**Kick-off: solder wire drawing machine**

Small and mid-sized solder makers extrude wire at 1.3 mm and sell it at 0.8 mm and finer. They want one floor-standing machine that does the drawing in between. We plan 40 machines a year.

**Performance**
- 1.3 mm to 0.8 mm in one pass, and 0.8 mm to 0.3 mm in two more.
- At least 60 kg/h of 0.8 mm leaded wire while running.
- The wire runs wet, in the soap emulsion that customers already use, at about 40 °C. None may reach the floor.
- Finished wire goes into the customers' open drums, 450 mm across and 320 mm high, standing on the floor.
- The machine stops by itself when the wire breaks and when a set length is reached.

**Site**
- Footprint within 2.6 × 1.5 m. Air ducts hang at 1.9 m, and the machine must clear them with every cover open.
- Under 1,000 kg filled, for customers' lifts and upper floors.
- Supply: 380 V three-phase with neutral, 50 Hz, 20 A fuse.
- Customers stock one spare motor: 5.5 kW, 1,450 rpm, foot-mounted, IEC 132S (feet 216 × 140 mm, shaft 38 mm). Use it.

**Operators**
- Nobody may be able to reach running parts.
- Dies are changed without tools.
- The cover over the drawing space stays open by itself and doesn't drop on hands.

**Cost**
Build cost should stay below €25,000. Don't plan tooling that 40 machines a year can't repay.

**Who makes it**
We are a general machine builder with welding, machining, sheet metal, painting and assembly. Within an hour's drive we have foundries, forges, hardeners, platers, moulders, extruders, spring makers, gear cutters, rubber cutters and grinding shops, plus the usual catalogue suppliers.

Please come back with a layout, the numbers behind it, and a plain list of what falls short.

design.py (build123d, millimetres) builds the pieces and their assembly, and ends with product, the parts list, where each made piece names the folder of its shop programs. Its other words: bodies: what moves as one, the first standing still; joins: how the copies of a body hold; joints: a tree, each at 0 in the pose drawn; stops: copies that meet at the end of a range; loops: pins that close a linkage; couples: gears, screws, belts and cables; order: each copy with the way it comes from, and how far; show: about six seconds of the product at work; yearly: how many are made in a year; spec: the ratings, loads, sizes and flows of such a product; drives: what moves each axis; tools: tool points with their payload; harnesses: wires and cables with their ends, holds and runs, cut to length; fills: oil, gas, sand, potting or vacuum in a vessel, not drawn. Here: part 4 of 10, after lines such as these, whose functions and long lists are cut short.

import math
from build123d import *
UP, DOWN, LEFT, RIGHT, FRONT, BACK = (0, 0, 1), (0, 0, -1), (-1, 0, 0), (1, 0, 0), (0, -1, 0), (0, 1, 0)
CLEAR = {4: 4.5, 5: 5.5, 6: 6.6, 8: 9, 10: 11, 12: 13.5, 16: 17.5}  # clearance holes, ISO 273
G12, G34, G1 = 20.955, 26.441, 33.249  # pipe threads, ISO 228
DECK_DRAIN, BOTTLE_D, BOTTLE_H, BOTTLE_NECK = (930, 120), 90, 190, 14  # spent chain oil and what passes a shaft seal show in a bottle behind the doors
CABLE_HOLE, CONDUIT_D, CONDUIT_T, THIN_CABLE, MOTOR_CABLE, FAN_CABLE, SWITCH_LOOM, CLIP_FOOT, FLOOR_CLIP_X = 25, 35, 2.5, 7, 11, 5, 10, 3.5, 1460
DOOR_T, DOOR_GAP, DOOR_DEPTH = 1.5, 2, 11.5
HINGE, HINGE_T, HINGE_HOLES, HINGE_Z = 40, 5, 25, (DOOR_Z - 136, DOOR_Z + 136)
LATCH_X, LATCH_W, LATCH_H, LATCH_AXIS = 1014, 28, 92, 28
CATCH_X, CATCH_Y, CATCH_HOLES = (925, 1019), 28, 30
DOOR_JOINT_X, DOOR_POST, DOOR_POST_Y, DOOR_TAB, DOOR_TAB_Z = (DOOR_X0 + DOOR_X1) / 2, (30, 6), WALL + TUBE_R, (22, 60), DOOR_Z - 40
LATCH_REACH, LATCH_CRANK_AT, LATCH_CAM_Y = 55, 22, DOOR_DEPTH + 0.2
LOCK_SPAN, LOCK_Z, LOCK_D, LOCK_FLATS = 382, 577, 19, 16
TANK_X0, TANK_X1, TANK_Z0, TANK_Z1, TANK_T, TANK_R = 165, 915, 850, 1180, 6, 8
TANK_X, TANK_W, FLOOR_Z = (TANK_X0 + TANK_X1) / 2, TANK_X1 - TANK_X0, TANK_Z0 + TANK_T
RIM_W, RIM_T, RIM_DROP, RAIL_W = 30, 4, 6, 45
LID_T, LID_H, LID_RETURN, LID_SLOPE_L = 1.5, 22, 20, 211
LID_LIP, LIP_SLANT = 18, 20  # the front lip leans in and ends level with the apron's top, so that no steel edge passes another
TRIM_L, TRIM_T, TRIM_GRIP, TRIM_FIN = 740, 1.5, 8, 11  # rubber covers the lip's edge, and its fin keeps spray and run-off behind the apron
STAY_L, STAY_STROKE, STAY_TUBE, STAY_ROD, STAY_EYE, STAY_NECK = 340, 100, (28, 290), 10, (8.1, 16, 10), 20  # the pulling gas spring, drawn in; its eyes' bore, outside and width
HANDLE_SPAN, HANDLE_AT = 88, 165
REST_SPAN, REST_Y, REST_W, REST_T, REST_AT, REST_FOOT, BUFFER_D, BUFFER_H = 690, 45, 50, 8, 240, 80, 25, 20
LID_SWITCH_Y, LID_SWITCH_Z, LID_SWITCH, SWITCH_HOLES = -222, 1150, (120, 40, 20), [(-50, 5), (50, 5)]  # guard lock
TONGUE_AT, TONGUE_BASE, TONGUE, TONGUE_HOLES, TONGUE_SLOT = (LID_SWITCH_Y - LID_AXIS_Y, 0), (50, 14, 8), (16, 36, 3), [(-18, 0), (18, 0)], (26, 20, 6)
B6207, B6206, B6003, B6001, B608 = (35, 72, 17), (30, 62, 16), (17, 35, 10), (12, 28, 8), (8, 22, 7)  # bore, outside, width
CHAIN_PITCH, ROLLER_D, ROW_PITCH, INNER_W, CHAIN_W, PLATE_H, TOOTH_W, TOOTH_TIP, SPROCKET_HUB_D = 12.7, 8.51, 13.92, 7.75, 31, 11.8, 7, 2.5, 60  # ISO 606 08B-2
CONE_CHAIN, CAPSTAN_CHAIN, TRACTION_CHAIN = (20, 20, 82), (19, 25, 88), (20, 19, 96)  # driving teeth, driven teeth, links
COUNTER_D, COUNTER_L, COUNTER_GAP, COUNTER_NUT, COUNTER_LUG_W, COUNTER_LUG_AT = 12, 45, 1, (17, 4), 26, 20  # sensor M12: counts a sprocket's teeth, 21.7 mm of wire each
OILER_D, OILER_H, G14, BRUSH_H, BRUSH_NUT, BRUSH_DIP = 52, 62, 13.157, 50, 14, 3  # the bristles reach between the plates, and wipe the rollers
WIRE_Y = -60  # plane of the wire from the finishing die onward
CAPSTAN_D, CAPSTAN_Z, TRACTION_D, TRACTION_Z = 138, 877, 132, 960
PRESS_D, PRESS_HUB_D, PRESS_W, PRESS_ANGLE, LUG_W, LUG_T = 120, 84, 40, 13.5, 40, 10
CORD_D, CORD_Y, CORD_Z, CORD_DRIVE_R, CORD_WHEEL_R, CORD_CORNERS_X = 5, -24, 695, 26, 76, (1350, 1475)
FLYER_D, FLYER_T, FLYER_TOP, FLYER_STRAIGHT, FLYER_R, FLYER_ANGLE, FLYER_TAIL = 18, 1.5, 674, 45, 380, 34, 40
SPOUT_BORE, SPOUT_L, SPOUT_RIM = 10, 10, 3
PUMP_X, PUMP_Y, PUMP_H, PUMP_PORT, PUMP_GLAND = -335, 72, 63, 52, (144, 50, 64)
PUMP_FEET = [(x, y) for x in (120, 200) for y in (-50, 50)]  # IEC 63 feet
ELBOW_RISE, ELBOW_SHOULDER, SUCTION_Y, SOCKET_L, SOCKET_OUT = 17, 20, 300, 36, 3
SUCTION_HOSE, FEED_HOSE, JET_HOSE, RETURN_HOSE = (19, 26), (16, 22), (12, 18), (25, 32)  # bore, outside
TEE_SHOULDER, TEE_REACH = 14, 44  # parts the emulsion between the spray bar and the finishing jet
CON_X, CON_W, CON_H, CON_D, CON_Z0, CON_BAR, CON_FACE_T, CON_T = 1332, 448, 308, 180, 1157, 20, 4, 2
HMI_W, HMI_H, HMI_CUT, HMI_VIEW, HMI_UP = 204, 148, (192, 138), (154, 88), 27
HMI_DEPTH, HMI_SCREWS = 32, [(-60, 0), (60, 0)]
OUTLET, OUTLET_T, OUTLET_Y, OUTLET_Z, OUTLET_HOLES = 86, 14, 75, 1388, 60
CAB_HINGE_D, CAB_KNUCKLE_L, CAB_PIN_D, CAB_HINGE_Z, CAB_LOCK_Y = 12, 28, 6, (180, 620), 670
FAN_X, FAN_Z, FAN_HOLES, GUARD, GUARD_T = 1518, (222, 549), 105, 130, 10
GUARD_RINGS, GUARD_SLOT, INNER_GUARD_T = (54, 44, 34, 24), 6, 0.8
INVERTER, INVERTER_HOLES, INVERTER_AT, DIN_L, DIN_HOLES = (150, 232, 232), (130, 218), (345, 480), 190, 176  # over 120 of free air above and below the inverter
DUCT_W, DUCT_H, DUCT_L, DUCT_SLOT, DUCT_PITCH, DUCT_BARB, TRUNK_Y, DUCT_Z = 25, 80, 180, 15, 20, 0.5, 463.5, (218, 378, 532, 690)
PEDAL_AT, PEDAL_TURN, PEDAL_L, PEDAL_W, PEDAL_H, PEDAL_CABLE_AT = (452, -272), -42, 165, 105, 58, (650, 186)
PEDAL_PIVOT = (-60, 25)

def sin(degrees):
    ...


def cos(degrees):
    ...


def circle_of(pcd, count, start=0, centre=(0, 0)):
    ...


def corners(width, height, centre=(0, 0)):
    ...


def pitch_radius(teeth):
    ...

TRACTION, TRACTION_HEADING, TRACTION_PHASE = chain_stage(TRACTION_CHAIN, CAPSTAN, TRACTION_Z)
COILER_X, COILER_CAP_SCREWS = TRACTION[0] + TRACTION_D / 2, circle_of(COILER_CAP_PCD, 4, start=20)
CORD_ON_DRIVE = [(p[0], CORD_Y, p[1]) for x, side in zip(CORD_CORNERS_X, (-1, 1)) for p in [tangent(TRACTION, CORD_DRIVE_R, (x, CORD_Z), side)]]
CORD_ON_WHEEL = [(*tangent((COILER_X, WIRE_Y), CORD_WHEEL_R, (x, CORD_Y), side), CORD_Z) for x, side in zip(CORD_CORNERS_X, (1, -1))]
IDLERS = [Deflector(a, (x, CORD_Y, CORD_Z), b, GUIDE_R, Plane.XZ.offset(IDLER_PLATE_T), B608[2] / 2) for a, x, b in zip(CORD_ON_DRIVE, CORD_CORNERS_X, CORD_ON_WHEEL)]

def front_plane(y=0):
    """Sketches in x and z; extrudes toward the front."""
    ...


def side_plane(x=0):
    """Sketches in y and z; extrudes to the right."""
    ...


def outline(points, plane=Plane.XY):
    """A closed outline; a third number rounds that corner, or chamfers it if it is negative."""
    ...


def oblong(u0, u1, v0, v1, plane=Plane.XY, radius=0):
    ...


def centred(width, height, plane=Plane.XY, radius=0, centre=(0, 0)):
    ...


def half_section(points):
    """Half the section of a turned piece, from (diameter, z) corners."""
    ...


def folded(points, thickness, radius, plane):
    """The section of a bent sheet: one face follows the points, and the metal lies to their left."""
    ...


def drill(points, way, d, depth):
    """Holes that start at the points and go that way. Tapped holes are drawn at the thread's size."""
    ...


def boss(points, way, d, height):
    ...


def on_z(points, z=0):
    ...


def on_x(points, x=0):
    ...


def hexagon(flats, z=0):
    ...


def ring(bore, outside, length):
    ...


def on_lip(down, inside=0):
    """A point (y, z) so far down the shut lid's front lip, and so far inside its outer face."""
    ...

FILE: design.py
def make_oil_brush():  # the bristles are drawn as one tuft, as far as the running chain's plates and rollers bend them back
    pitch_r = pitch_radius(CONE_CHAIN[0])
    with BuildPart() as brush:
        extrude(hexagon(19), -BRUSH_NUT)
        revolve(half_section([(0, -BRUSH_NUT), (18, -BRUSH_NUT), (25, -BRUSH_H), (0, -BRUSH_H)]), Axis.Z)
        drill([(0, 0, 0)], DOWN, G14, 11)
        drill([(0, 0, 0)], DOWN, 3, BRUSH_H)
        for y, width, height in ((-ROW_PITCH, ROW_PITCH - INNER_W, PLATE_H), (0, ROW_PITCH - INNER_W, PLATE_H), (ROW_PITCH, ROW_PITCH - INNER_W, PLATE_H), (0, CHAIN_W, ROLLER_D)):
            with BuildSketch(front_plane(y)):
                with Locations((pitch_r, BRUSH_DIP - BRUSH_H - pitch_r - PLATE_H / 2)):
                    SlotCenterToCenter(2 * pitch_r, 2 * pitch_r + height)
            extrude(amount=width / 2, both=True, mode=Mode.SUBTRACT)
    return brush.part


def make_round_belt():
    (up, down), (near, far), (left, right) = CORD_ON_DRIVE, CORD_ON_WHEEL, [idler.arc for idler in IDLERS]
    with BuildPart() as belt:
        with BuildLine() as path:
            Line(up, left[0])
            ThreePointArc(*left)
            Line(left[2], near)
            ThreePointArc(near, (COILER_X + CORD_WHEEL_R, WIRE_Y, CORD_Z), far)
            Line(far, right[2])
            ThreePointArc(*right[::-1])
            Line(right[0], down)
            ThreePointArc(down, (TRACTION[0] + CORD_DRIVE_R * cos(45), CORD_Y, TRACTION_Z + CORD_DRIVE_R * sin(45)), up)
        for run in path.edges():
            with BuildSketch(Plane(run @ 0, z_dir=run % 0)):
                Circle(CORD_D / 2)
            sweep(path=run)
    return belt.part


def make_die(d, length):  # bell, approach, bearing and back relief; all bores are drawn at 1.2
    with BuildPart() as die:
        revolve(half_section([(0.4 * d, 0), (d - 0.05, 0, -0.5), (d - 0.05, length, -0.5), (0.3 * d, length), (1.2, 0.7 * length), (1.2, 0.7 * length - 0.6), (2, 0.3 * length)]), Axis.Z)
    return die.part


def make_spout_eyelet():  # keeps the soft wire off the coiler tube's cut edge
    seat = FLYER_D - 2 * FLYER_T - 0.3
    with BuildPart() as eyelet:
        revolve(half_section([(seat - 1, -SPOUT_L), (seat, -SPOUT_L), (seat, 0), (FLYER_D, 0), (FLYER_D, SPOUT_RIM, 1), (SPOUT_BORE, SPOUT_RIM, 2), (SPOUT_BORE, 0)]), Axis.Z)
    return eyelet.part


def make_eyelet():
    with BuildPart() as eyelet:
        revolve(half_section([(8, -TANK_T), (11.9, -TANK_T), (11.9, 0), (20, 0), (20, 10, 3), (9, 10), (4, 6), (4, -3)]), Axis.Z)
    return eyelet.part


def make_pressure_hub():
    half, seat, bore = PRESS_W / 2, B6001[2], B6001[1] - 0.012
    with BuildPart() as hub:
        revolve(half_section([(bore, -half), (42, -half), (46, 6 - half), (70, 6 - half), (76, -half), (PRESS_HUB_D, -half), (PRESS_HUB_D, half), (23, half), (23, seat), (bore, seat)]), Axis.Z)
    return hub.part


def make_pressure_tyre():
    half = PRESS_W / 2
    with BuildPart() as tyre:
        revolve(half_section([(PRESS_HUB_D, -half), (PRESS_D, -half, 5), (PRESS_D, half, 5), (PRESS_HUB_D, half)]), Axis.Z)
    return tyre.part


def make_pressure_cap():
    with BuildPart() as cap:
        revolve(half_section([(0, -2), (B6001[1], -2, 1.5), (B6001[1], 6), (B6001[1] - 3, 6), (B6001[1] - 3, 0), (0, 0)]), Axis.Z)
    return cap.part

# ---------------------------------------------------------------- Bought: door and lid fittings

def hinge_leaf(side, knuckles):
    holes = [(side * HINGE_HOLES / 2, s * HINGE_HOLES / 2, HINGE_T) for s in (-1, 1)]
    with BuildPart() as leaf:
        extrude(outline([(side * (HINGE_T + 0.3), -HINGE / 2), (side * HINGE / 2, -HINGE / 2, 3), (side * HINGE / 2, HINGE / 2, 3), (side * (HINGE_T + 0.3), HINGE / 2)]), HINGE_T)
        for y0, y1 in knuckles:
            boss([(0, y0, HINGE_T)], BACK, 2 * HINGE_T - 0.4, y1 - y0)
            extrude(oblong(0, side * (HINGE_T + 1), y0, y1, Plane.XY.offset(0.5)), HINGE_T - 0.5)
        (boss if side < 0 else drill)([(0, -HINGE / 2, HINGE_T)], BACK, 4 if side < 0 else 4.1, HINGE)
        with Locations(*holes):
            CounterSinkHole(CLEAR[5] / 2, 5.6, counter_sink_angle=90)
    return leaf.part


def make_fixed_leaf():
    return hinge_leaf(-1, [(-HINGE / 2, -HINGE / 4), (HINGE / 4, HINGE / 2)])


def make_door_leaf():
    return hinge_leaf(1, [(0.1 - HINGE / 4, HINGE / 4 - 0.1)])


def make_weld_knuckle(side):
    r = CAB_HINGE_D / 2
    with BuildPart() as knuckle:
        revolve(half_section([(0, 0), (CAB_HINGE_D - 0.4, 0), (CAB_HINGE_D - 0.4, side * CAB_KNUCKLE_L, 1), (0, side * CAB_KNUCKLE_L)]), Axis.Z)
        extrude(outline([(0, 0), (side * 5, 0), (side * 11, r), (side * 2, r)], Plane.XY.offset(side)), side * (CAB_KNUCKLE_L - 4))  # weld foot
        drill([(0, 0, 0)], (0, 0, side), CAB_PIN_D + 0.1, CAB_KNUCKLE_L)
    return knuckle.part


def make_hinge_pin():
    with BuildPart() as pin:
        revolve(half_section([(0, 3), (10, 3, 2), (10, 0), (CAB_PIN_D, 0), (CAB_PIN_D, -2 * CAB_KNUCKLE_L - 2, 1), (0, -2 * CAB_KNUCKLE_L - 2)]), Axis.Z)
    return pin.part


def make_latch_case():
    with BuildPart() as case:
        extrude(centred(LATCH_W, LATCH_H, radius=3), 2.5)
        extrude(centred(LATCH_W - 4, LATCH_H - 8), -DOOR_DEPTH)
        boss([(0, -33, 0)], UP, 14, 5)  # push button
        drill([(0, LATCH_AXIS, 2.5)], DOWN, 8.1, 20)
    return case.part


def make_latch_clamp():
    with BuildPart() as clamp:
        extrude(centred(LATCH_W + 4, LATCH_H, Plane.XY.offset(-DOOR_T)), -6)
        extrude(centred(LATCH_W - 4, LATCH_H - 8), -DOOR_DEPTH, mode=Mode.SUBTRACT)
    return clamp.part


def make_latch_handle():
    with BuildPart() as handle:
        extrude(oblong(-9, 9, -50, 12, Plane.XY.offset(2.6), 3), 3.5)
        boss([(0, 0, 3)], DOWN, 8, DOOR_DEPTH + 5.2)
    return handle.part


def make_cam(reach):
    with BuildPart() as cam:
        extrude(oblong(-8, reach, -8, 8, radius=5), -2)
        drill([(0, 0, 0)], DOWN, 8, 2)
    return cam.part


def make_cranked_cam():
    depth, thickness = LATCH_CAM_Y - DOOR_POST_Y - DOOR_POST[1] - 0.3, 2
    with BuildPart() as cam:
        extrude(folded([(LATCH_REACH, depth), (LATCH_CRANK_AT, depth), (LATCH_CRANK_AT, 0), (-8, 0)], thickness, thickness, Plane.XZ), 11, both=True)
        drill([(0, 0, 0)], DOWN, 8, thickness)
    return cam.part


def make_ramped_cam(reach):  # its bent edges lead it behind the frame, and draw the door shut
    with BuildPart() as cam:
        add(make_cam(reach))
        for s in (-1, 1):
            extrude(outline([(s * 7, 0), (s * 14, -3), (s * 14, -5), (s * 7, -2)], side_plane(12)), reach - 15)
    return cam.part


def make_lock_barrel(grip):
    with BuildPart() as barrel:
        boss([(0, 0, 0)], DOWN, LOCK_D, grip)
        extrude(centred(2 * LOCK_D, LOCK_FLATS), -grip, mode=Mode.INTERSECT)
        revolve(half_section([(0, 0), (23, 0), (23, 1.5), (20, 3), (0, 3)]), Axis.Z)
        drill([(0, 0, 3)], DOWN, 8.1, grip + 3)
        drill([(0, 0, 3)], DOWN, 13.1, 8.1)
    return barrel.part


def make_lock_plug(grip):
    with BuildPart() as plug:
        revolve(half_section([(0, 3), (13, 3), (13, -5), (8, -5), (8, -grip - 2.1), (0, -grip - 2.1)]), Axis.Z)
        extrude(centred(7, 2, Plane.XY.offset(3)), -7, mode=Mode.SUBTRACT)
    return plug.part


def make_lock_keys():  # one in the lock, the spare on its ring
    with BuildPart() as keys:
        extrude(centred(7, 2, Plane.XY.offset(-4)), 11)
        extrude(oblong(-12, 12, 6, 28, Plane.XZ, 6), 2.5, both=True)
        with Locations(Location((-19, 0, 21))):
            Torus(11, 0.8)
        extrude(oblong(-54, -27, 10, 32, Plane.XZ, 6), 2.5, both=True)
        extrude(oblong(-78, -53, 17.5, 24.5, Plane.XZ, 2), 1, both=True)
    return keys.part


def make_door_catch():
    with BuildPart() as catch:
        extrude(oblong(-22, 22, DOOR_T, CATCH_Y + 8, radius=2), -13)
        drill([(s * CATCH_HOLES / 2, CATCH_Y, 0) for s in (-1, 1)], DOWN, CLEAR[4], 13)
    return catch.part


def make_lid_handle():
    half = HANDLE_SPAN / 2
    with BuildPart() as handle:
        with BuildLine():
            FilletPolyline((-half, 0, 0), (-half, 0, 32), (half, 0, 32), (half, 0, 0), radius=14)
        with BuildSketch():
            with Locations((-half, 0)):
                Circle(5)
        sweep()
        drill([(-half, 0, 0), (half, 0, 0)], UP, 5, 12)
    return handle.part


def make_buffer():
    with BuildPart() as buffer:
        revolve(half_section([(0, -10), (6, -10), (6, 0), (BUFFER_D, 0), (BUFFER_D, BUFFER_H, 2), (0, BUFFER_H)]), Axis.Z)
    return buffer.part


def make_lid_trim():  # the fin is cut back at both ends, to pass between the tank's rims
    start, nose = LID_LIP - TRIM_GRIP, LID_LIP + TRIM_T
    channel = [(start, 0), (start, -TRIM_T), (nose, -TRIM_T), (nose, LID_T + TRIM_T), (start, LID_T + TRIM_T), (start, LID_T), (LID_LIP, LID_T), (LID_LIP, 0)]
    fin = [(nose, 0), (LID_LIP, -TRIM_T), (LID_LIP + TRIM_FIN, -TRIM_T - TRIM_FIN), (nose + TRIM_FIN, -TRIM_FIN)]
    with BuildPart() as trim:
        for section, half in ((channel, TRIM_L / 2), (fin, TANK_W / 2 - TANK_T - RIM_W - DOOR_GAP)):
            extrude(outline([on_lip(*p) for p in section], Plane.YZ), half, both=True)
    return trim.part


def stay_eye(way):
    """A gas spring's eye at the origin, with its neck along x or against it."""
    bore, outside, width = STAY_EYE
    with BuildPart() as eye:
        with BuildSketch():
            Circle(outside / 2)
            with Locations((way * STAY_NECK / 2, 0)):
                Rectangle(STAY_NECK, 0.8 * outside)
            Circle(bore / 2, mode=Mode.SUBTRACT)
        extrude(amount=width / 2, both=True)
    return eye.part


def make_stay_tube():
    r, end = STAY_TUBE[0] / 2, STAY_NECK + STAY_TUBE[1]
    with BuildPart() as tube:
        revolve(outline([(STAY_NECK, 0), (STAY_NECK, r, 4), (end, r, 2), (end, 0)]), Axis.X)
        drill([(end, 0, 0)], LEFT, STAY_ROD + 0.2, STAY_TUBE[1] - STAY_NECK)
        add(stay_eye(1))
    return tube.part


def make_stay_rod():
    r, end = STAY_ROD / 2, -STAY_NECK - 2 * STAY_STROKE
    with BuildPart() as rod:
        revolve(outline([(-STAY_NECK, 0), (-STAY_NECK, r, -1), (end, r), (end, 0)]), Axis.X)
        add(stay_eye(-1))
    return rod.part


# ---------------------------------------------------------------- Bought: lubricant circuit

def make_pump_head():  # x runs along the shaft from the middle of the casing
    with BuildPart() as head:
        revolve(outline([(-36, 0), (-36, 11), (-24, 13), (-22, 40, 4), (-12, 40), (-12, 47, 2), (18, 47, 3), (18, 30), (50, 30), (50, 45), (60, 45), (60, 0)]), Axis.X)
        boss([(0, 0, 0)], UP, 30, PUMP_PORT)
        boss([(0, 0, 0)], BACK, 35, PUMP_PORT)
        boss(on_x(circle_of(62, 4, 45), -20), LEFT, 10, 8)  # cover screws
        drill([(-8, 0, 0)], RIGHT, 68, 16)
        drill([(0, 0, 0)], RIGHT, 12.1, 60)
        for way, port in ((UP, G12), (BACK, G34)):
            drill([(0, 0, 0)], way, 14, PUMP_PORT)
            drill([Vector(way) * (PUMP_PORT - 14)], way, port, 14)
    return head.part


def make_pump_motor():
    with BuildPart() as motor:
        revolve(outline([(60, 0), (60, 46), (72, 57, 3), (88, 57), (88, 50), (215, 50), (215, 58), (292, 58, 16), (292, 0)]), Axis.X)
        with BuildSketch(side_plane(88)):
            with PolarLocations(53, 24, 7.5):
                Rectangle(9, 3)
        extrude(amount=127)  # fins
        extrude(oblong(105, 215, -58, 58, Plane.XY.offset(-PUMP_H), 4), 7)
        extrude(oblong(110, 210, -28, 28, Plane.XY.offset(-PUMP_H)), 24)
        extrude(oblong(104, 184, -36, 36, Plane.XY.offset(35), 18), 40)  # terminal box
        extrude(oblong(101, 187, -39, 39, Plane.XY.offset(75), 20), 10, taper=12)
        boss([PUMP_GLAND], FRONT, 17, 16)  # gland
        drill(on_z(PUMP_FEET, -PUMP_H), UP, 7, 7)
        drill([(60, 0, 0)], RIGHT, 12.1, 200)
    return motor.part


def make_pump_rotor():
    with BuildPart() as rotor:
        boss([(-5, 0, 0)], RIGHT, 12, 260)
        with BuildSketch(side_plane(-5)):
            Circle(18)
            with PolarLocations(22, 12):
                Rectangle(16, 2)
        extrude(amount=10)
    return rotor.part


def make_hose_tail(thread, hose, flats):
    with BuildPart() as tail:
        revolve(half_section([(0, -11), (thread, -11), (thread, 0), (hose, 0), (hose, 35), (hose - 1.5, 38), (0, 38)]), Axis.Z)
        extrude(hexagon(flats), 8)
        drill([(0, 0, -11)], UP, hose - 3.5, 49)
    return tail.part


def make_elbow(thread, outlet, reach):
    """The thread points down from z = 0; the outlet, a hose tail or a second thread, points along x."""
    body, bore, rise = thread + 4, min(thread - 7, outlet - 3.5), ELBOW_RISE
    with BuildPart() as elbow:
        revolve(half_section([(0, -12), (thread, -12), (thread, 0), (body, 0), (body, rise + body / 2 + 1, 5), (0, rise + body / 2 + 1)]), Axis.Z)
        boss([(0, 0, rise)], RIGHT, outlet + 2.5, ELBOW_SHOULDER)
        boss([(0, 0, rise)], RIGHT, outlet, reach)
        drill([(0, 0, -12)], UP, thread - 6, 12 + rise + bore / 2 + 1)
        drill([(0, 0, rise)], RIGHT, bore, reach)
    return elbow.part


def make_hose_tee():
    legs = ((LEFT, FEED_HOSE[0]), (FRONT, FEED_HOSE[0]), (RIGHT, JET_HOSE[0]))
    with BuildPart() as tee:
        boss([(-TEE_SHOULDER, 0, 0)], RIGHT, FEED_HOSE[1], 2 * TEE_SHOULDER)
        boss([(0, 0, 0)], FRONT, FEED_HOSE[1] - 2, TEE_SHOULDER)
        for way, d in legs:
            boss([(0, 0, 0)], way, d, TEE_REACH)
        for way, d in legs:
            drill([(0, 0, 0)], way, d - 3.5, TEE_REACH)
    return tee.part


def make_hose(points, bore, outside, radius):
    with BuildPart() as hose:
        with BuildLine() as path:
            FilletPolyline(*points, radius=radius)
        with BuildSketch(Plane(points[0], z_dir=Vector(points[1]) - Vector(points[0]))):
            Circle(outside / 2)
            Circle(bore / 2, mode=Mode.SUBTRACT)
        sweep(path=path.wire())
    return hose.part


def make_straight_hose(bore, outside, length):
    return ring(bore, outside, length)


def make_hose_clip(hose):
    with BuildPart() as clip:
        add(ring(hose, hose + 1.6, 9))
        boss([(hose / 2 + 4.2, -9, 4.5)], BACK, 8, 18)  # worm
    return clip.part


def make_strainer():
    with BuildPart() as strainer:
        revolve(half_section([(19, -12), (G34, -12), (G34, 0), (46, 0), (46, 90), (0, 90), (0, 88), (43, 88), (43, 6), (19, 6)]), Axis.Z)
        with BuildSketch(Plane.XY.offset(14)):
            with PolarLocations(22, 16):
                Rectangle(5, 1.5)
        extrude(amount=68, mode=Mode.SUBTRACT)  # the mesh is drawn as slits
    return strainer.part


def make_drain_plug():
    with BuildPart() as plug:
        revolve(half_section([(0, -14), (G34, -14), (G34, 0), (32, 0), (32, 4), (0, 4)]), Axis.Z)
        extrude(hexagon(12, 4), -8, mode=Mode.SUBTRACT)
    return plug.part


def make_catch_bottle():
    neck, wall = G34 + 6, 1.5
    with BuildPart() as bottle:
        revolve(half_section([(G34, 0), (neck, 0), (neck, -BOTTLE_NECK), (BOTTLE_D, -40, 10), (BOTTLE_D, -BOTTLE_H, 8), (0, -BOTTLE_H), (0, wall - BOTTLE_H),
                              (BOTTLE_D - 2 * wall, wall - BOTTLE_H, 8 - wall), (BOTTLE_D - 2 * wall, -41, 10 - wall), (G34, -BOTTLE_NECK)]), Axis.Z)
    return bottle.part


def make_heater():
    with BuildPart() as heater:
        with BuildLine():
            FilletPolyline((-10, 0, 0), (-10, 0, -380), (10, 0, -380), (10, 0, 0), radius=9)
        with BuildSketch():
            with Locations((-10, 0)):
                Circle(4)
        sweep()
        boss([(0, 9, 0)], DOWN, 7, 200)  # thermostat pocket, fitted above the element
        boss([(0, 0, 0)], DOWN, G1, 16)
        extrude(hexagon(46), 10)
        revolve(half_section([(0, 10), (62, 10), (62, 40, 5), (0, 40)]), Axis.Z)  # terminal cap
    return heater.part


# ---------------------------------------------------------------- Bought: controls

def make_touch_panel():
    with BuildPart() as panel:
        extrude(centred(HMI_W, HMI_H, radius=5), 6)
        chamfer(panel.edges().group_by(Axis.Z)[-1], 2)
        extrude(centred(HMI_CUT[0] - 1, HMI_CUT[1] - 1), -HMI_DEPTH)
        drill(on_z(HMI_SCREWS, -HMI_DEPTH), UP, 4, 9)
        extrude(centred(*HMI_VIEW, Plane.XY.offset(6)), -2, mode=Mode.SUBTRACT)
    return panel.part


def make_touch_screen():
    with BuildPart() as screen:
        extrude(centred(*HMI_VIEW, Plane.XY.offset(4)), 1.2)
    return screen.part


def make_touch_clamp():  # a yoke that bears on the back of the control panel
    leg = HMI_CUT[0] / 2 + 3
    with BuildPart() as clamp:
        extrude(folded([(leg, -CON_T), (leg, -HMI_DEPTH), (-leg, -HMI_DEPTH), (-leg, -CON_T)], DOOR_T, DOOR_T, Plane.XZ), 20, both=True)
        drill(on_z(HMI_SCREWS, -HMI_DEPTH), DOWN, CLEAR[4], DOOR_T)
    return clamp.part


def make_speed_pot():
    with BuildPart() as pot:
        revolve(half_section([(0, -18), (24, -18), (24, -CON_T), (9, -CON_T), (9, 6), (6.1, 6), (6.1, -8), (0, -8)]), Axis.Z)
        extrude(oblong(-8, 8, -19, -10, Plane.XY.offset(-8)), 1.5)  # solder lugs
    return pot.part


def make_speed_knob():
    with BuildPart() as knob:
        revolve(half_section([(16, 1), (30, 1), (30, 4), (23, 6), (21, 19), (0, 19), (0, 16), (6, 16), (6, 7), (16, 7)]), Axis.Z)
        drill(on_z(circle_of(23, 12), 7.5), UP, 3, 12)  # flutes
    return knob.part


def make_outlet():
    with BuildPart() as outlet:
        extrude(centred(OUTLET, OUTLET, radius=5), OUTLET_T)
        chamfer(outlet.edges().group_by(Axis.Z)[-1], 2)
        boss([(0, 0, 0)], DOWN, 44, 20)
        drill([(s * OUTLET_HOLES / 2, 0, 0) for s in (-1, 1)], UP, CLEAR[4], OUTLET_T)
        drill([(s * OUTLET_HOLES / 2, 0, OUTLET_T) for s in (-1, 1)], DOWN, 8.5, 4)
        for pin in circle_of(20, 3, -90):
            extrude(centred(2, 7, Plane.XY.offset(OUTLET_T), centre=pin), -10, mode=Mode.SUBTRACT)
    return outlet.part


def make_switch_block(width, height, depth, holes):
    with BuildPart() as block:
        extrude(centred(width, height, radius=2), depth)
        drill(on_z(holes), UP, CLEAR[4], depth)
    return block.part


def make_guard_lock():  # a sprung bolt inside holds the lid's tongue until its solenoid draws it
    with BuildPart() as lock:
        add(make_switch_block(*LID_SWITCH, SWITCH_HOLES))
        with Locations((0, (TONGUE_SLOT[1] - LID_SWITCH[1]) / 2, TONGUE_BASE[2] - TONGUE[2] / 2)):
            Box(*TONGUE_SLOT, mode=Mode.SUBTRACT)
    return lock.part


def make_lid_tongue():
    width, length, thickness = TONGUE
    with BuildPart() as tongue:
        add(make_switch_block(*TONGUE_BASE, TONGUE_HOLES))
        extrude(outline([(-width / 2, 0), (width / 2, 0), (width / 2, length, -3), (-width / 2, length, -3)], Plane.XY.offset(TONGUE_BASE[2])), -thickness)
        drill([(0, length - width / 2, TONGUE_BASE[2])], DOWN, width / 2, thickness)
    return tongue.part


def guard_slots():
    with BuildSketch() as slots:
        for r in GUARD_RINGS:
            Circle(r + GUARD_SLOT / 2)
            Circle(r - GUARD_SLOT / 2, mode=Mode.SUBTRACT)
        with PolarLocations(0, 4, angular_range=180):
            Rectangle(GUARD, 4, mode=Mode.SUBTRACT)
    return slots.sketch


def make_inner_guard():  # keeps fingers and wires from the blades while the cabinet is open
    with BuildPart() as guard:
        extrude(centred(FAN_MAINS_S, FAN_MAINS_S, radius=6), INNER_GUARD_T)
        extrude(guard_slots(), INNER_GUARD_T, mode=Mode.SUBTRACT)
        drill(on_z(corners(FAN_HOLES, FAN_HOLES)), UP, CLEAR[4], INNER_GUARD_T)
    return guard.part


def make_fan_guard():
    with BuildPart() as guard:
        extrude(centred(GUARD, GUARD, radius=6), GUARD_T)
        chamfer(guard.edges().group_by(Axis.Z)[-1], 2)
        drill([(0, 0, 0)], UP, 116, GUARD_T - 3)
        extrude(guard_slots(), GUARD_T, mode=Mode.SUBTRACT)
        drill(on_z(corners(FAN_HOLES, FAN_HOLES)), UP, CLEAR[4], GUARD_T)
        drill(on_z(corners(FAN_HOLES, FAN_HOLES), GUARD_T), DOWN, 8, GUARD_T / 2)
    return guard.part


def make_wall_gland(d, cable):
    with BuildPart() as gland:
        revolve(half_section([(0, -8), (d, -8), (d, 7), (d + 3, 7), (d + 3, 20, 3), (0, 20)]), Axis.Z)
        extrude(hexagon(d + 3.5), 4)
        extrude(hexagon(d + 3.5, 7), 7)
        drill([(0, 0, -8)], UP, cable, 28)
    return gland.part


def make_round_sensor(length):
    with BuildPart() as sensor:
        revolve(half_section([(0, 0), (COUNTER_D, 0, -0.5), (COUNTER_D, length - 5), (COUNTER_D - 2, length - 5), (COUNTER_D - 2, length, -1), (0, length)]), Axis.Z)
    return sensor.part


def make_grommet(wall, bore=CABLE_HOLE - 6):
    lip = CABLE_HOLE + 5
    with BuildPart() as grommet:
        revolve(half_section([(bore, 2), (lip, 2, 1), (lip, 0), (CABLE_HOLE, 0), (CABLE_HOLE, -wall), (CABLE_HOLE + 2.5, -wall), (CABLE_HOLE - 1, -wall - 3), (bore, -wall - 3)]), Axis.Z)
    return grommet.part


def make_cable_clip(d):
    with BuildPart() as clip:
        extrude(centred(20, 20, radius=2), 2.5)
        boss([(-5, 0, CLIP_FOOT + d / 2)], RIGHT, d + 3, 10)
        drill([(-5, 0, CLIP_FOOT + d / 2)], RIGHT, d, 10)
    return clip.part


def mirrored(half):
    return half + [(-y, z) for y, z in half[::-1]]


def make_duct(length, slots, slot):
    wall, neck, top = DUCT_W / 2, DUCT_W / 2 - 1.6, DUCT_H
    half = [(wall, 0), (wall, top - 6), (neck, top - 4), (neck, top - 1.5), (neck + DUCT_BARB, top - 1.5), (neck, top), (neck - 1.5, top), (neck - 1.5, top - 4.5), (wall - 1.5, top - 6.5), (wall - 1.5, 1.5)]
    with BuildPart() as duct:
        extrude(outline(mirrored(half), Plane.YZ), length / 2, both=True)
        for x in slots:
            extrude(centred(slot, DUCT_W, Plane.XY.offset(10), centre=(x, 0)), DUCT_H, mode=Mode.SUBTRACT)
        drill([(s * length / 3, 0, 0) for s in (-1, 1)], UP, CLEAR[4], 1.5)
    return duct.part


def make_duct_lid(length):
    wall, barb, top = DUCT_W / 2, DUCT_W / 2 - 1.6, DUCT_H
    half = [(wall, top + 1.2), (wall, top - 3.8), (barb + 0.7, top - 3.8), (barb, top - 1.52), (barb + 0.6, top - 1.52), (barb + 0.6, top)]
    with BuildPart() as lid:
        extrude(outline(mirrored(half), Plane.YZ), length / 2 - 0.5, both=True)
    return lid.part


def make_din_rail():  # EN 60715, 35 x 7.5
    with BuildPart() as rail:
        extrude(outline([(-17.5, 7.5), (-17.5, 6.5), (-13.5, 6.5), (-13.5, 0), (13.5, 0), (13.5, 6.5), (17.5, 6.5), (17.5, 7.5), (12.5, 7.5), (12.5, 1), (-12.5, 1), (-12.5, 7.5)], Plane.YZ), DIN_L / 2, both=True)
        drill([(s * DIN_HOLES / 2, 0, 0) for s in (-1, 1)], UP, CLEAR[4], 1)
    return rail.part


def make_rail_device(width, height, depth, poles):
    """A unit that clips over the rail's lips, z = 0 on the rail's top, with a row of terminals on each shoulder."""
    h, nose, shoulder = height / 2, min(22.5, height / 2 - 14), 0.72 * depth
    half = [(17.6, 0), (17.6, -1.05), (17, -1.05), (17.8, -4), (h, -4), (h, shoulder), (nose, shoulder), (nose, depth)]
    row = [(k - (poles - 1) / 2) * width / poles for k in range(poles)]
    with BuildPart() as device:
        extrude(outline(mirrored(half), Plane.YZ), width / 2 - 0.05, both=True)
        for s, way in ((1, FRONT), (-1, BACK)):
            drill([(x, s * (h - 7), shoulder) for x in row], DOWN, min(6, width / poles - 2), 4)  # screws
            drill([(x, s * h, shoulder - 12) for x in row], way, min(6, width / poles - 2), 10)  # wire entries
    return device.part


def make_inverter():
    width, height, depth = INVERTER
    with BuildPart() as inverter:
        extrude(centred(width, height), 4)
        extrude(centred(width, height - 32, radius=4), depth - 6)
        extrude(centred(70, 90, radius=4, centre=(0, 35)), depth)  # keypad
        with BuildSketch(Plane.XY.offset(10)):
            with GridLocations(12, 0, 11, 1):
                Rectangle(7, height)
        extrude(amount=55, mode=Mode.SUBTRACT)  # heat sink
        drill(on_z(corners(*INVERTER_HOLES)), UP, 5, 4)
    return inverter.part


def pedal_outline(inset, z):
    w, toe, l = PEDAL_W / 2 - inset, PEDAL_W / 2 - 12 - inset, PEDAL_L / 2 - inset
    return outline([(-w, -l, 8), (w, -l, 8), (w, 0, 100), (toe, l, 22 - inset), (-toe, l, 22 - inset), (-w, 0, 100)], Plane.XY.offset(z))


def make_pedal_base():
    with BuildPart() as base:
        extrude(pedal_outline(0, 0), 5)
        extrude(pedal_outline(7, 0), 32)
        boss([(2 - PEDAL_W / 2, *PEDAL_PIVOT)], RIGHT, 6, PEDAL_W - 4)
        boss([(0, 8 - PEDAL_L / 2, 13)], FRONT, 13, 24)  # cable sleeve
    return base.part


def make_pedal():
    with BuildPart() as pedal:
        extrude(pedal_outline(0, 15), PEDAL_H - 15)
        fillet(pedal.edges().group_by(Axis.Z)[-1], 6)
        extrude(pedal_outline(3, 15), PEDAL_H - 19, mode=Mode.SUBTRACT)
        drill([(1.5 - PEDAL_W / 2, *PEDAL_PIVOT)], RIGHT, 6.1, PEDAL_W - 3)
        drill([(0, 5 - PEDAL_L / 2, 14)], FRONT, 18, 6)
    return pedal.part


# ---------------------------------------------------------------- Bought: catalogue units

IEC_MOTOR_FOOT_H = 132  # shaft height
IEC_MOTOR_FOOT_A = 216  # foot holes' spacing across the shaft
IEC_MOTOR_FOOT_B = 140  # foot holes' spacing along the shaft
IEC_MOTOR_FOOT_C = 89  # shaft's shoulder to the first foot holes
IEC_MOTOR_FOOT_K = 12  # foot holes
IEC_MOTOR_FOOT_HA = 16  # foot thickness
IEC_MOTOR_FOOT_D = 38  # shaft diameter
IEC_MOTOR_FOOT_E = 80  # shaft length from its shoulder
IEC_MOTOR_FOOT_F = 10  # key width
IEC_MOTOR_FOOT_GA = 41  # shaft's underside to the key's top
IEC_MOTOR_FOOT_KEY = 70  # key length
IEC_MOTOR_FOOT_TAP = 12  # centre thread in the shaft's end
IEC_MOTOR_FOOT_AC = 258  # housing diameter over the fins
IEC_MOTOR_FOOT_LB = 385  # length behind the shaft's shoulder
IEC_MOTOR_FOOT_AD = 188  # axis to the top of the terminal box
IEC_MOTOR_FOOT_BOX = 120  # terminal box width and length


def iec_motor_foot_helper(part):
    return part.moved(Plane(origin=(0, 0, IEC_MOTOR_FOOT_H), x_dir=(0, 1, 0), z_dir=(1, 0, 0)).location)  # drawn upright, then laid on its feet


def make_iec_motor_foot_housing():
    front, back = -0.14 * IEC_MOTOR_FOOT_AC, -IEC_MOTOR_FOOT_LB + 0.4 * IEC_MOTOR_FOOT_AC  # the finned part
    with BuildPart() as housing:
        with Locations((0, 0, front)):
            Cylinder(IEC_MOTOR_FOOT_AC * 0.44, front - back, align=(Align.CENTER, Align.CENTER, Align.MAX))
            Cylinder(IEC_MOTOR_FOOT_AC * 0.48, IEC_MOTOR_FOOT_AC * 0.12, align=(Align.CENTER, Align.CENTER, Align.MAX))  # front shield
            Cylinder(IEC_MOTOR_FOOT_AC * 0.46, IEC_MOTOR_FOOT_AC * 0.09, align=(Align.CENTER, Align.CENTER, Align.MIN))
            Cylinder(IEC_MOTOR_FOOT_AC * 0.2, -front - 1, align=(Align.CENTER, Align.CENTER, Align.MIN))  # bearing seat
        long = IEC_MOTOR_FOOT_B + 3 * IEC_MOTOR_FOOT_K
        with Locations((0, -IEC_MOTOR_FOOT_H, -IEC_MOTOR_FOOT_C - IEC_MOTOR_FOOT_B / 2)):
            with Locations((IEC_MOTOR_FOOT_A / 2 + 1.4 * IEC_MOTOR_FOOT_K, 0, 0)):
                Box(IEC_MOTOR_FOOT_A / 2 + 1.4 * IEC_MOTOR_FOOT_K - 0.26 * IEC_MOTOR_FOOT_AC, IEC_MOTOR_FOOT_HA, long, align=(Align.MAX, Align.MIN, Align.CENTER))  # feet
            with Locations((-IEC_MOTOR_FOOT_A / 2 - 1.4 * IEC_MOTOR_FOOT_K, 0, 0)):
                Box(IEC_MOTOR_FOOT_A / 2 + 1.4 * IEC_MOTOR_FOOT_K - 0.26 * IEC_MOTOR_FOOT_AC, IEC_MOTOR_FOOT_HA, long, align=(Align.MIN, Align.MIN, Align.CENTER))
            with Locations((0.3 * IEC_MOTOR_FOOT_AC, 0, 0), (-0.3 * IEC_MOTOR_FOOT_AC, 0, 0)):
                Box(0.08 * IEC_MOTOR_FOOT_AC, IEC_MOTOR_FOOT_H - 0.25 * IEC_MOTOR_FOOT_AC, long, align=(Align.CENTER, Align.MIN, Align.CENTER))
        with Locations(*[Location((x, -IEC_MOTOR_FOOT_H, z), (90, 0, 0)) for x in (-IEC_MOTOR_FOOT_A / 2, IEC_MOTOR_FOOT_A / 2) for z in (-IEC_MOTOR_FOOT_C, -IEC_MOTOR_FOOT_C - IEC_MOTOR_FOOT_B)]):
            Cylinder(IEC_MOTOR_FOOT_K / 2, 3 * IEC_MOTOR_FOOT_HA, mode=Mode.SUBTRACT)
        with Locations((0, IEC_MOTOR_FOOT_AD - 1, front - IEC_MOTOR_FOOT_BOX * 0.62)):
            Box(IEC_MOTOR_FOOT_BOX, IEC_MOTOR_FOOT_AD - IEC_MOTOR_FOOT_AC * 0.4, IEC_MOTOR_FOOT_BOX, align=(Align.CENTER, Align.MAX, Align.CENTER))  # terminal box
        with Locations((0, IEC_MOTOR_FOOT_AD - 4, front - IEC_MOTOR_FOOT_BOX * 0.62)):
            Box(IEC_MOTOR_FOOT_BOX + 4, 8, IEC_MOTOR_FOOT_BOX + 4)  # its lid
            with GridLocations(IEC_MOTOR_FOOT_BOX - 10, 0.1, 2, 1):
                with Locations((0, 4, IEC_MOTOR_FOOT_BOX / 2 - 5), (0, 4, 5 - IEC_MOTOR_FOOT_BOX / 2)):
                    Box(6, 2, 6, mode=Mode.SUBTRACT)  # screws, sunk
        with Locations(Location((IEC_MOTOR_FOOT_BOX / 2, (IEC_MOTOR_FOOT_AD + IEC_MOTOR_FOOT_AC / 2) / 2 - 4, front - IEC_MOTOR_FOOT_BOX * 0.62), (0, 90, 0))):
            Cylinder(IEC_MOTOR_FOOT_AD * 0.08, 6)  # cable entry, plugged
        Cylinder(IEC_MOTOR_FOOT_D / 2 + 0.1, 3 * IEC_MOTOR_FOOT_LB, mode=Mode.SUBTRACT)
        with Locations((0, 0, (front + back) / 2)):
            Cylinder(0.22 * IEC_MOTOR_FOOT_AC + 0.5, (front - back) / 2 + 6, mode=Mode.SUBTRACT)  # the rotor's room
        with BuildSketch(Plane.XY.offset(front)):
            with PolarLocations(IEC_MOTOR_FOOT_AC * 0.45, 36):
                Rectangle(IEC_MOTOR_FOOT_AC * 0.1, IEC_MOTOR_FOOT_AC * 0.018)
        extrude(amount=back - front)  # cooling fins
    return iec_motor_foot_helper(housing.part)


def make_iec_motor_foot_cowl():
    with BuildPart() as cowl:
        with Locations((0, 0, -IEC_MOTOR_FOOT_LB)):
            Cylinder(IEC_MOTOR_FOOT_AC / 2, IEC_MOTOR_FOOT_AC * 0.4, align=(Align.CENTER, Align.CENTER, Align.MIN))
        fillet(cowl.edges().group_by(Axis.Z)[0], IEC_MOTOR_FOOT_AC * 0.05)
        with Locations((0, 0, 3 - IEC_MOTOR_FOOT_LB)):
            Cylinder(IEC_MOTOR_FOOT_AC * 0.47, IEC_MOTOR_FOOT_AC, align=(Align.CENTER, Align.CENTER, Align.MIN), mode=Mode.SUBTRACT)
        with BuildSketch(Plane.XY.offset(-IEC_MOTOR_FOOT_LB)):
            for k in (0.36, 0.3, 0.24, 0.18, 0.12):
                Circle(IEC_MOTOR_FOOT_AC * (k + 0.018))
                Circle(IEC_MOTOR_FOOT_AC * (k - 0.018), mode=Mode.SUBTRACT)
            with PolarLocations(0, 3):
                Rectangle(IEC_MOTOR_FOOT_AC, IEC_MOTOR_FOOT_AC * 0.04, mode=Mode.SUBTRACT)  # spokes
        extrude(amount=4, mode=Mode.SUBTRACT)  # air grille
    return iec_motor_foot_helper(cowl.part)


def make_iec_motor_foot_shaft():
    with BuildPart() as shaft:
        with Locations((0, 0, IEC_MOTOR_FOOT_E)):
            Cylinder(IEC_MOTOR_FOOT_D / 2, IEC_MOTOR_FOOT_E + IEC_MOTOR_FOOT_LB - 0.1 * IEC_MOTOR_FOOT_AC, align=(Align.CENTER, Align.CENTER, Align.MAX))
        chamfer(shaft.edges().group_by(Axis.Z)[-1], IEC_MOTOR_FOOT_D * 0.05)
        with Locations((0, IEC_MOTOR_FOOT_GA - IEC_MOTOR_FOOT_D / 2, IEC_MOTOR_FOOT_E / 2)):
            Box(IEC_MOTOR_FOOT_F, IEC_MOTOR_FOOT_D / 2, IEC_MOTOR_FOOT_KEY, align=(Align.CENTER, Align.MAX, Align.CENTER))  # key
        with Locations((0, 0, IEC_MOTOR_FOOT_E)):
            Cylinder(IEC_MOTOR_FOOT_TAP / 2, 4 * IEC_MOTOR_FOOT_TAP, mode=Mode.SUBTRACT)
        with Locations((0, 0, 0.13 * IEC_MOTOR_FOOT_AC - IEC_MOTOR_FOOT_LB / 2)):
            Cylinder(0.22 * IEC_MOTOR_FOOT_AC, IEC_MOTOR_FOOT_LB / 2 - 0.27 * IEC_MOTOR_FOOT_AC)  # rotor
        with Locations((0, 0, -IEC_MOTOR_FOOT_LB + 0.2 * IEC_MOTOR_FOOT_AC)):
            Cylinder(IEC_MOTOR_FOOT_AC * 0.1, IEC_MOTOR_FOOT_AC * 0.16)  # fan
            with PolarLocations(IEC_MOTOR_FOOT_AC * 0.22, 7):
                Box(IEC_MOTOR_FOOT_AC * 0.28, 3, IEC_MOTOR_FOOT_AC * 0.16)
    return iec_motor_foot_helper(shaft.part)


DRAIN_VALVE_D = 26.441  # thread, major diameter
DRAIN_VALVE_BORE = 20  # bore
DRAIN_VALVE_L = 62  # length, end to end
DRAIN_VALVE_DEEP = 14  # depth of the female thread
DRAIN_VALVE_AF = 32  # hexagon, across flats
DRAIN_VALVE_BALL = 28.0  # ball diameter
DRAIN_VALVE_STEM = 8  # stem diameter
DRAIN_VALVE_H = 48  # from the pipe's axis to the handle's top
DRAIN_VALVE_REACH = 92  # from the stem's axis to the lever's end


def make_drain_valve_body():
    with BuildPart() as body:
        with Locations(Rotation(0, 90, 0)):
            Cylinder(DRAIN_VALVE_BALL / 2 + 2.5, DRAIN_VALVE_L - 2 * DRAIN_VALVE_DEEP - 1)
        chamfer(body.edges().filter_by(GeomType.CIRCLE), 1.5)
        for side in (-1, 1):
            with BuildSketch(Plane.YZ.offset(side * DRAIN_VALVE_L / 2)):
                RegularPolygon(DRAIN_VALVE_AF / 2, 6, major_radius=False)
            extrude(amount=-side * (DRAIN_VALVE_DEEP + 1))
        Cylinder(DRAIN_VALVE_STEM / 2 + 3.5, 0.66 * DRAIN_VALVE_H, align=(Align.CENTER, Align.CENTER, Align.MIN))  # the stem's neck
        with Locations(Rotation(0, 90, 0)):
            Cylinder(DRAIN_VALVE_BORE / 2, DRAIN_VALVE_L, mode=Mode.SUBTRACT)
        with Locations(*[Location((side * (DRAIN_VALVE_L - DRAIN_VALVE_DEEP) / 2, 0, 0), (0, 90, 0)) for side in (-1, 1)]):
            Cylinder(DRAIN_VALVE_D / 2, DRAIN_VALVE_DEEP, mode=Mode.SUBTRACT)
        Sphere(DRAIN_VALVE_BALL / 2 + 0.15, mode=Mode.SUBTRACT)
        Cylinder(DRAIN_VALVE_STEM / 2 + 0.1, DRAIN_VALVE_H, align=(Align.CENTER, Align.CENTER, Align.MIN), mode=Mode.SUBTRACT)
    return body.part


def make_drain_valve_handle():
    low, thick, wide = 0.66 * DRAIN_VALVE_H + 0.3, 0.05 * DRAIN_VALVE_H + 0.5, 1.6 * DRAIN_VALVE_STEM + 3
    with BuildPart() as handle:
        Sphere(DRAIN_VALVE_BALL / 2)
        Cylinder(DRAIN_VALVE_STEM / 2, low + 2 * thick + 2, align=(Align.CENTER, Align.CENTER, Align.MIN))
        with Locations(Rotation(0, 90, 0)):
            Cylinder(DRAIN_VALVE_BORE / 2, DRAIN_VALVE_L, mode=Mode.SUBTRACT)
        with BuildSketch(Plane.XZ):  # the lever from the side: a cranked strip
            with BuildLine():
                lever = Polyline((-wide / 2, low + thick / 2), (wide * 0.7, low + thick / 2), (wide * 0.7 + 0.3 * DRAIN_VALVE_H, DRAIN_VALVE_H - thick), (DRAIN_VALVE_REACH - 1, DRAIN_VALVE_H - thick))
            trace(lever, thick)
        extrude(amount=wide / 2, both=True)
        with BuildSketch(Plane.YZ.offset(wide * 0.7 + 0.36 * DRAIN_VALVE_H)):  # the plastic sleeve
            with Locations((0, DRAIN_VALVE_H - thick)):
                RectangleRounded(wide + 3, 2 * thick, 0.9 * thick)
        extrude(amount=DRAIN_VALVE_REACH - wide * 0.7 - 0.36 * DRAIN_VALVE_H)
        with BuildSketch(Plane.XY.offset(low + thick)):  # the nut
            RegularPolygon(0.8 * DRAIN_VALVE_STEM, 6, major_radius=False)
        extrude(amount=0.55 * DRAIN_VALVE_STEM)
    return handle.part


FEED_VALVE_D = 20.955  # thread, major diameter
FEED_VALVE_BORE = 15  # bore
FEED_VALVE_L = 55  # length, end to end
FEED_VALVE_DEEP = 13  # depth of the female thread
FEED_VALVE_AF = 26  # hexagon, across flats
FEED_VALVE_BALL = 21.0  # ball diameter
FEED_VALVE_STEM = 8  # stem diameter
FEED_VALVE_H = 44  # from the pipe's axis to the handle's top
FEED_VALVE_REACH = 92  # from the stem's axis to the lever's end


def make_feed_valve_body():
    with BuildPart() as body:
        with Locations(Rotation(0, 90, 0)):
            Cylinder(FEED_VALVE_BALL / 2 + 2.5, FEED_VALVE_L - 2 * FEED_VALVE_DEEP - 1)
        chamfer(body.edges().filter_by(GeomType.CIRCLE), 1.5)
        for side in (-1, 1):
            with BuildSketch(Plane.YZ.offset(side * FEED_VALVE_L / 2)):
                RegularPolygon(FEED_VALVE_AF / 2, 6, major_radius=False)
            extrude(amount=-side * (FEED_VALVE_DEEP + 1))
        Cylinder(FEED_VALVE_STEM / 2 + 3.5, 0.66 * FEED_VALVE_H, align=(Align.CENTER, Align.CENTER, Align.MIN))  # the stem's neck
        with Locations(Rotation(0, 90, 0)):
            Cylinder(FEED_VALVE_BORE / 2, FEED_VALVE_L, mode=Mode.SUBTRACT)
        with Locations(*[Location((side * (FEED_VALVE_L - FEED_VALVE_DEEP) / 2, 0, 0), (0, 90, 0)) for side in (-1, 1)]):
            Cylinder(FEED_VALVE_D / 2, FEED_VALVE_DEEP, mode=Mode.SUBTRACT)
        Sphere(FEED_VALVE_BALL / 2 + 0.15, mode=Mode.SUBTRACT)
        Cylinder(FEED_VALVE_STEM / 2 + 0.1, FEED_VALVE_H, align=(Align.CENTER, Align.CENTER, Align.MIN), mode=Mode.SUBTRACT)
    return body.part


def make_feed_valve_handle():
    low, thick, wide = 0.66 * FEED_VALVE_H + 0.3, 0.05 * FEED_VALVE_H + 0.5, 1.6 * FEED_VALVE_STEM + 3
    with BuildPart() as handle:
        Sphere(FEED_VALVE_BALL / 2)
        Cylinder(FEED_VALVE_STEM / 2, low + 2 * thick + 2, align=(Align.CENTER, Align.CENTER, Align.MIN))
        with Locations(Rotation(0, 90, 0)):
            Cylinder(FEED_VALVE_BORE / 2, FEED_VALVE_L, mode=Mode.SUBTRACT)
        with BuildSketch(Plane.XZ):  # the lever from the side: a cranked strip
            with BuildLine():
                lever = Polyline((-wide / 2, low + thick / 2), (wide * 0.7, low + thick / 2), (wide * 0.7 + 0.3 * FEED_VALVE_H, FEED_VALVE_H - thick), (FEED_VALVE_REACH - 1, FEED_VALVE_H - thick))
            trace(lever, thick)
        extrude(amount=wide / 2, both=True)
        with BuildSketch(Plane.YZ.offset(wide * 0.7 + 0.36 * FEED_VALVE_H)):  # the plastic sleeve
            with Locations((0, FEED_VALVE_H - thick)):
                RectangleRounded(wide + 3, 2 * thick, 0.9 * thick)
        extrude(amount=FEED_VALVE_REACH - wide * 0.7 - 0.36 * FEED_VALVE_H)
        with BuildSketch(Plane.XY.offset(low + thick)):  # the nut
            RegularPolygon(0.8 * FEED_VALVE_STEM, 6, major_radius=False)
        extrude(amount=0.55 * FEED_VALVE_STEM)
    return handle.part


EMERGENCY_STOP_D = 22  # threaded body in the hole
EMERGENCY_STOP_COLLAR = 29.5  # collar diameter
EMERGENCY_STOP_COLLAR_H = 11  # collar height
EMERGENCY_STOP_HEAD = 40  # mushroom head diameter
EMERGENCY_STOP_HEAD_H = 19  # head height
EMERGENCY_STOP_RISE = 39  # head's top above the panel, without a key

EMERGENCY_STOP_TRAVEL = 5  # travel to the latch
EMERGENCY_STOP_KEY_D = 0  # lock barrel in the head, 0 for twist release
EMERGENCY_STOP_PANEL = 2  # panel thickness that it is drawn for
EMERGENCY_STOP_MAX_PANEL = 5  # thickest panel
EMERGENCY_STOP_NUT = 29  # fixing ring diameter
EMERGENCY_STOP_NUT_H = 6  # fixing ring height
EMERGENCY_STOP_DEEP = 47  # depth behind the panel's front, without solder tabs
EMERGENCY_STOP_BLOCK_W = 10  # width of one contact block
EMERGENCY_STOP_BLOCK_L = 38  # length of the contact blocks
EMERGENCY_STOP_BLOCKS = 2  # contact blocks side by side
EMERGENCY_STOP_SCREW = 5.5  # head of a terminal screw, turned from behind (0: solder tabs)
EMERGENCY_STOP_TERM_W = 0  # solder tab's width (0: screw terminals)
EMERGENCY_STOP_TERM_T = 0  # solder tab's thickness
EMERGENCY_STOP_TERM_L = 0  # solder tab's length


def make_emergency_stop_body():
    with BuildPart() as body:
        Cylinder(EMERGENCY_STOP_COLLAR / 2, EMERGENCY_STOP_COLLAR_H, align=(Align.CENTER, Align.CENTER, Align.MIN))
        fillet(body.edges().group_by(Axis.Z)[-1], 1.2)
        Cylinder(EMERGENCY_STOP_D / 2, EMERGENCY_STOP_MAX_PANEL + EMERGENCY_STOP_NUT_H + 2, rotation=(180, 0, 0), align=(Align.CENTER, Align.CENTER, Align.MIN))
        with Locations((0, 0, EMERGENCY_STOP_COLLAR_H)):
            Cylinder(0.41 * EMERGENCY_STOP_D + 0.15, 2 * EMERGENCY_STOP_TRAVEL + 2, mode=Mode.SUBTRACT)  # the head's stem slides here
    return body.part


def make_emergency_stop_head():
    with BuildPart() as head:
        with Locations((0, 0, EMERGENCY_STOP_RISE - EMERGENCY_STOP_HEAD_H / 2)):
            Cylinder(EMERGENCY_STOP_HEAD / 2, EMERGENCY_STOP_HEAD_H)
        fillet(head.edges().group_by(Axis.Z)[-1], 0.5 * EMERGENCY_STOP_HEAD_H)
        fillet(head.edges().group_by(Axis.Z)[0], 1.5)
        with Locations((0, 0, EMERGENCY_STOP_COLLAR_H - 0.8)):
            Cylinder(0.41 * EMERGENCY_STOP_D, EMERGENCY_STOP_RISE - EMERGENCY_STOP_COLLAR_H - 2, align=(Align.CENTER, Align.CENTER, Align.MIN))
        if EMERGENCY_STOP_KEY_D:
            with Locations((0, 0, EMERGENCY_STOP_RISE - 1)):
                Cylinder(EMERGENCY_STOP_KEY_D / 2, 5, align=(Align.CENTER, Align.CENTER, Align.MIN))
            with Locations((0, 0, EMERGENCY_STOP_RISE + 4)):
                Box(2, 0.55 * EMERGENCY_STOP_KEY_D, 6, mode=Mode.SUBTRACT)  # keyway
        else:
            with BuildSketch(Plane.XY.offset(EMERGENCY_STOP_RISE)):  # arrows that show the way to turn
                for a in (0, 120, 240):
                    SlotArc(CenterArc((0, 0), 0.19 * EMERGENCY_STOP_HEAD, a, 60), 0.035 * EMERGENCY_STOP_HEAD)
                    with Locations(Location((0.19 * EMERGENCY_STOP_HEAD * math.cos(math.radians(a)), 0.19 * EMERGENCY_STOP_HEAD * math.sin(math.radians(a)), 0), (0, 0, a + 30))):
                        RegularPolygon(0.07 * EMERGENCY_STOP_HEAD, 3)
            extrude(amount=-0.7, mode=Mode.SUBTRACT)
    return head.part


def make_emergency_stop_nut():
    with BuildPart() as nut:
        with Locations((0, 0, -EMERGENCY_STOP_PANEL - EMERGENCY_STOP_NUT_H / 2)):
            Cylinder(EMERGENCY_STOP_NUT / 2, EMERGENCY_STOP_NUT_H)
            with PolarLocations(EMERGENCY_STOP_NUT / 2, 12):
                Cylinder(0.05 * EMERGENCY_STOP_NUT, EMERGENCY_STOP_NUT_H, mode=Mode.SUBTRACT)
            Cylinder(EMERGENCY_STOP_D / 2, EMERGENCY_STOP_NUT_H, mode=Mode.SUBTRACT)
    return nut.part


def make_emergency_stop_contacts():
    top = -EMERGENCY_STOP_MAX_PANEL - EMERGENCY_STOP_NUT_H - 2
    with BuildPart() as contacts:
        with Locations((0, 0, top - 3)):
            Box(EMERGENCY_STOP_COLLAR, EMERGENCY_STOP_COLLAR, 6)  # coupling on the body's end
        fillet(contacts.edges().filter_by(Axis.Z), 2)
        with Locations((0, 0, (top - 6 - EMERGENCY_STOP_DEEP) / 2)):
            with GridLocations(EMERGENCY_STOP_BLOCK_W, 0, EMERGENCY_STOP_BLOCKS, 1):
                Box(EMERGENCY_STOP_BLOCK_W - 0.3, EMERGENCY_STOP_BLOCK_L, EMERGENCY_STOP_DEEP + top - 6)
        if EMERGENCY_STOP_SCREW:
            with GridLocations(EMERGENCY_STOP_BLOCK_W, EMERGENCY_STOP_BLOCK_L, EMERGENCY_STOP_BLOCKS, 2):
                with Locations((0, 0, 8 - EMERGENCY_STOP_DEEP)):
                    Box(4.5, 12, 4.5, mode=Mode.SUBTRACT)  # the wire goes in at the block's end
            with GridLocations(EMERGENCY_STOP_BLOCK_W, EMERGENCY_STOP_BLOCK_L - 10, EMERGENCY_STOP_BLOCKS, 2):
                with Locations((0, 0, -EMERGENCY_STOP_DEEP)):
                    Cylinder(EMERGENCY_STOP_SCREW / 2 + 0.5, 6, mode=Mode.SUBTRACT)
                with Locations((0, 0, 2.2 - EMERGENCY_STOP_DEEP)):
                    Cylinder(EMERGENCY_STOP_SCREW / 2, 2.4)  # terminal screw, sunk
                with Locations((0, 0, 1 - EMERGENCY_STOP_DEEP)):
                    Box(EMERGENCY_STOP_SCREW, 1, 1.6, mode=Mode.SUBTRACT)
        else:
            with Locations((0, 0, -EMERGENCY_STOP_DEEP - EMERGENCY_STOP_TERM_L / 2)):
                with GridLocations(EMERGENCY_STOP_BLOCK_W, EMERGENCY_STOP_BLOCK_L - 1.6 * EMERGENCY_STOP_TERM_W, EMERGENCY_STOP_BLOCKS, 2):
                    Box(EMERGENCY_STOP_TERM_W, EMERGENCY_STOP_TERM_T, EMERGENCY_STOP_TERM_L)
    return contacts.part


PUSH_BUTTON_BEZEL = 29.5  # bezel diameter
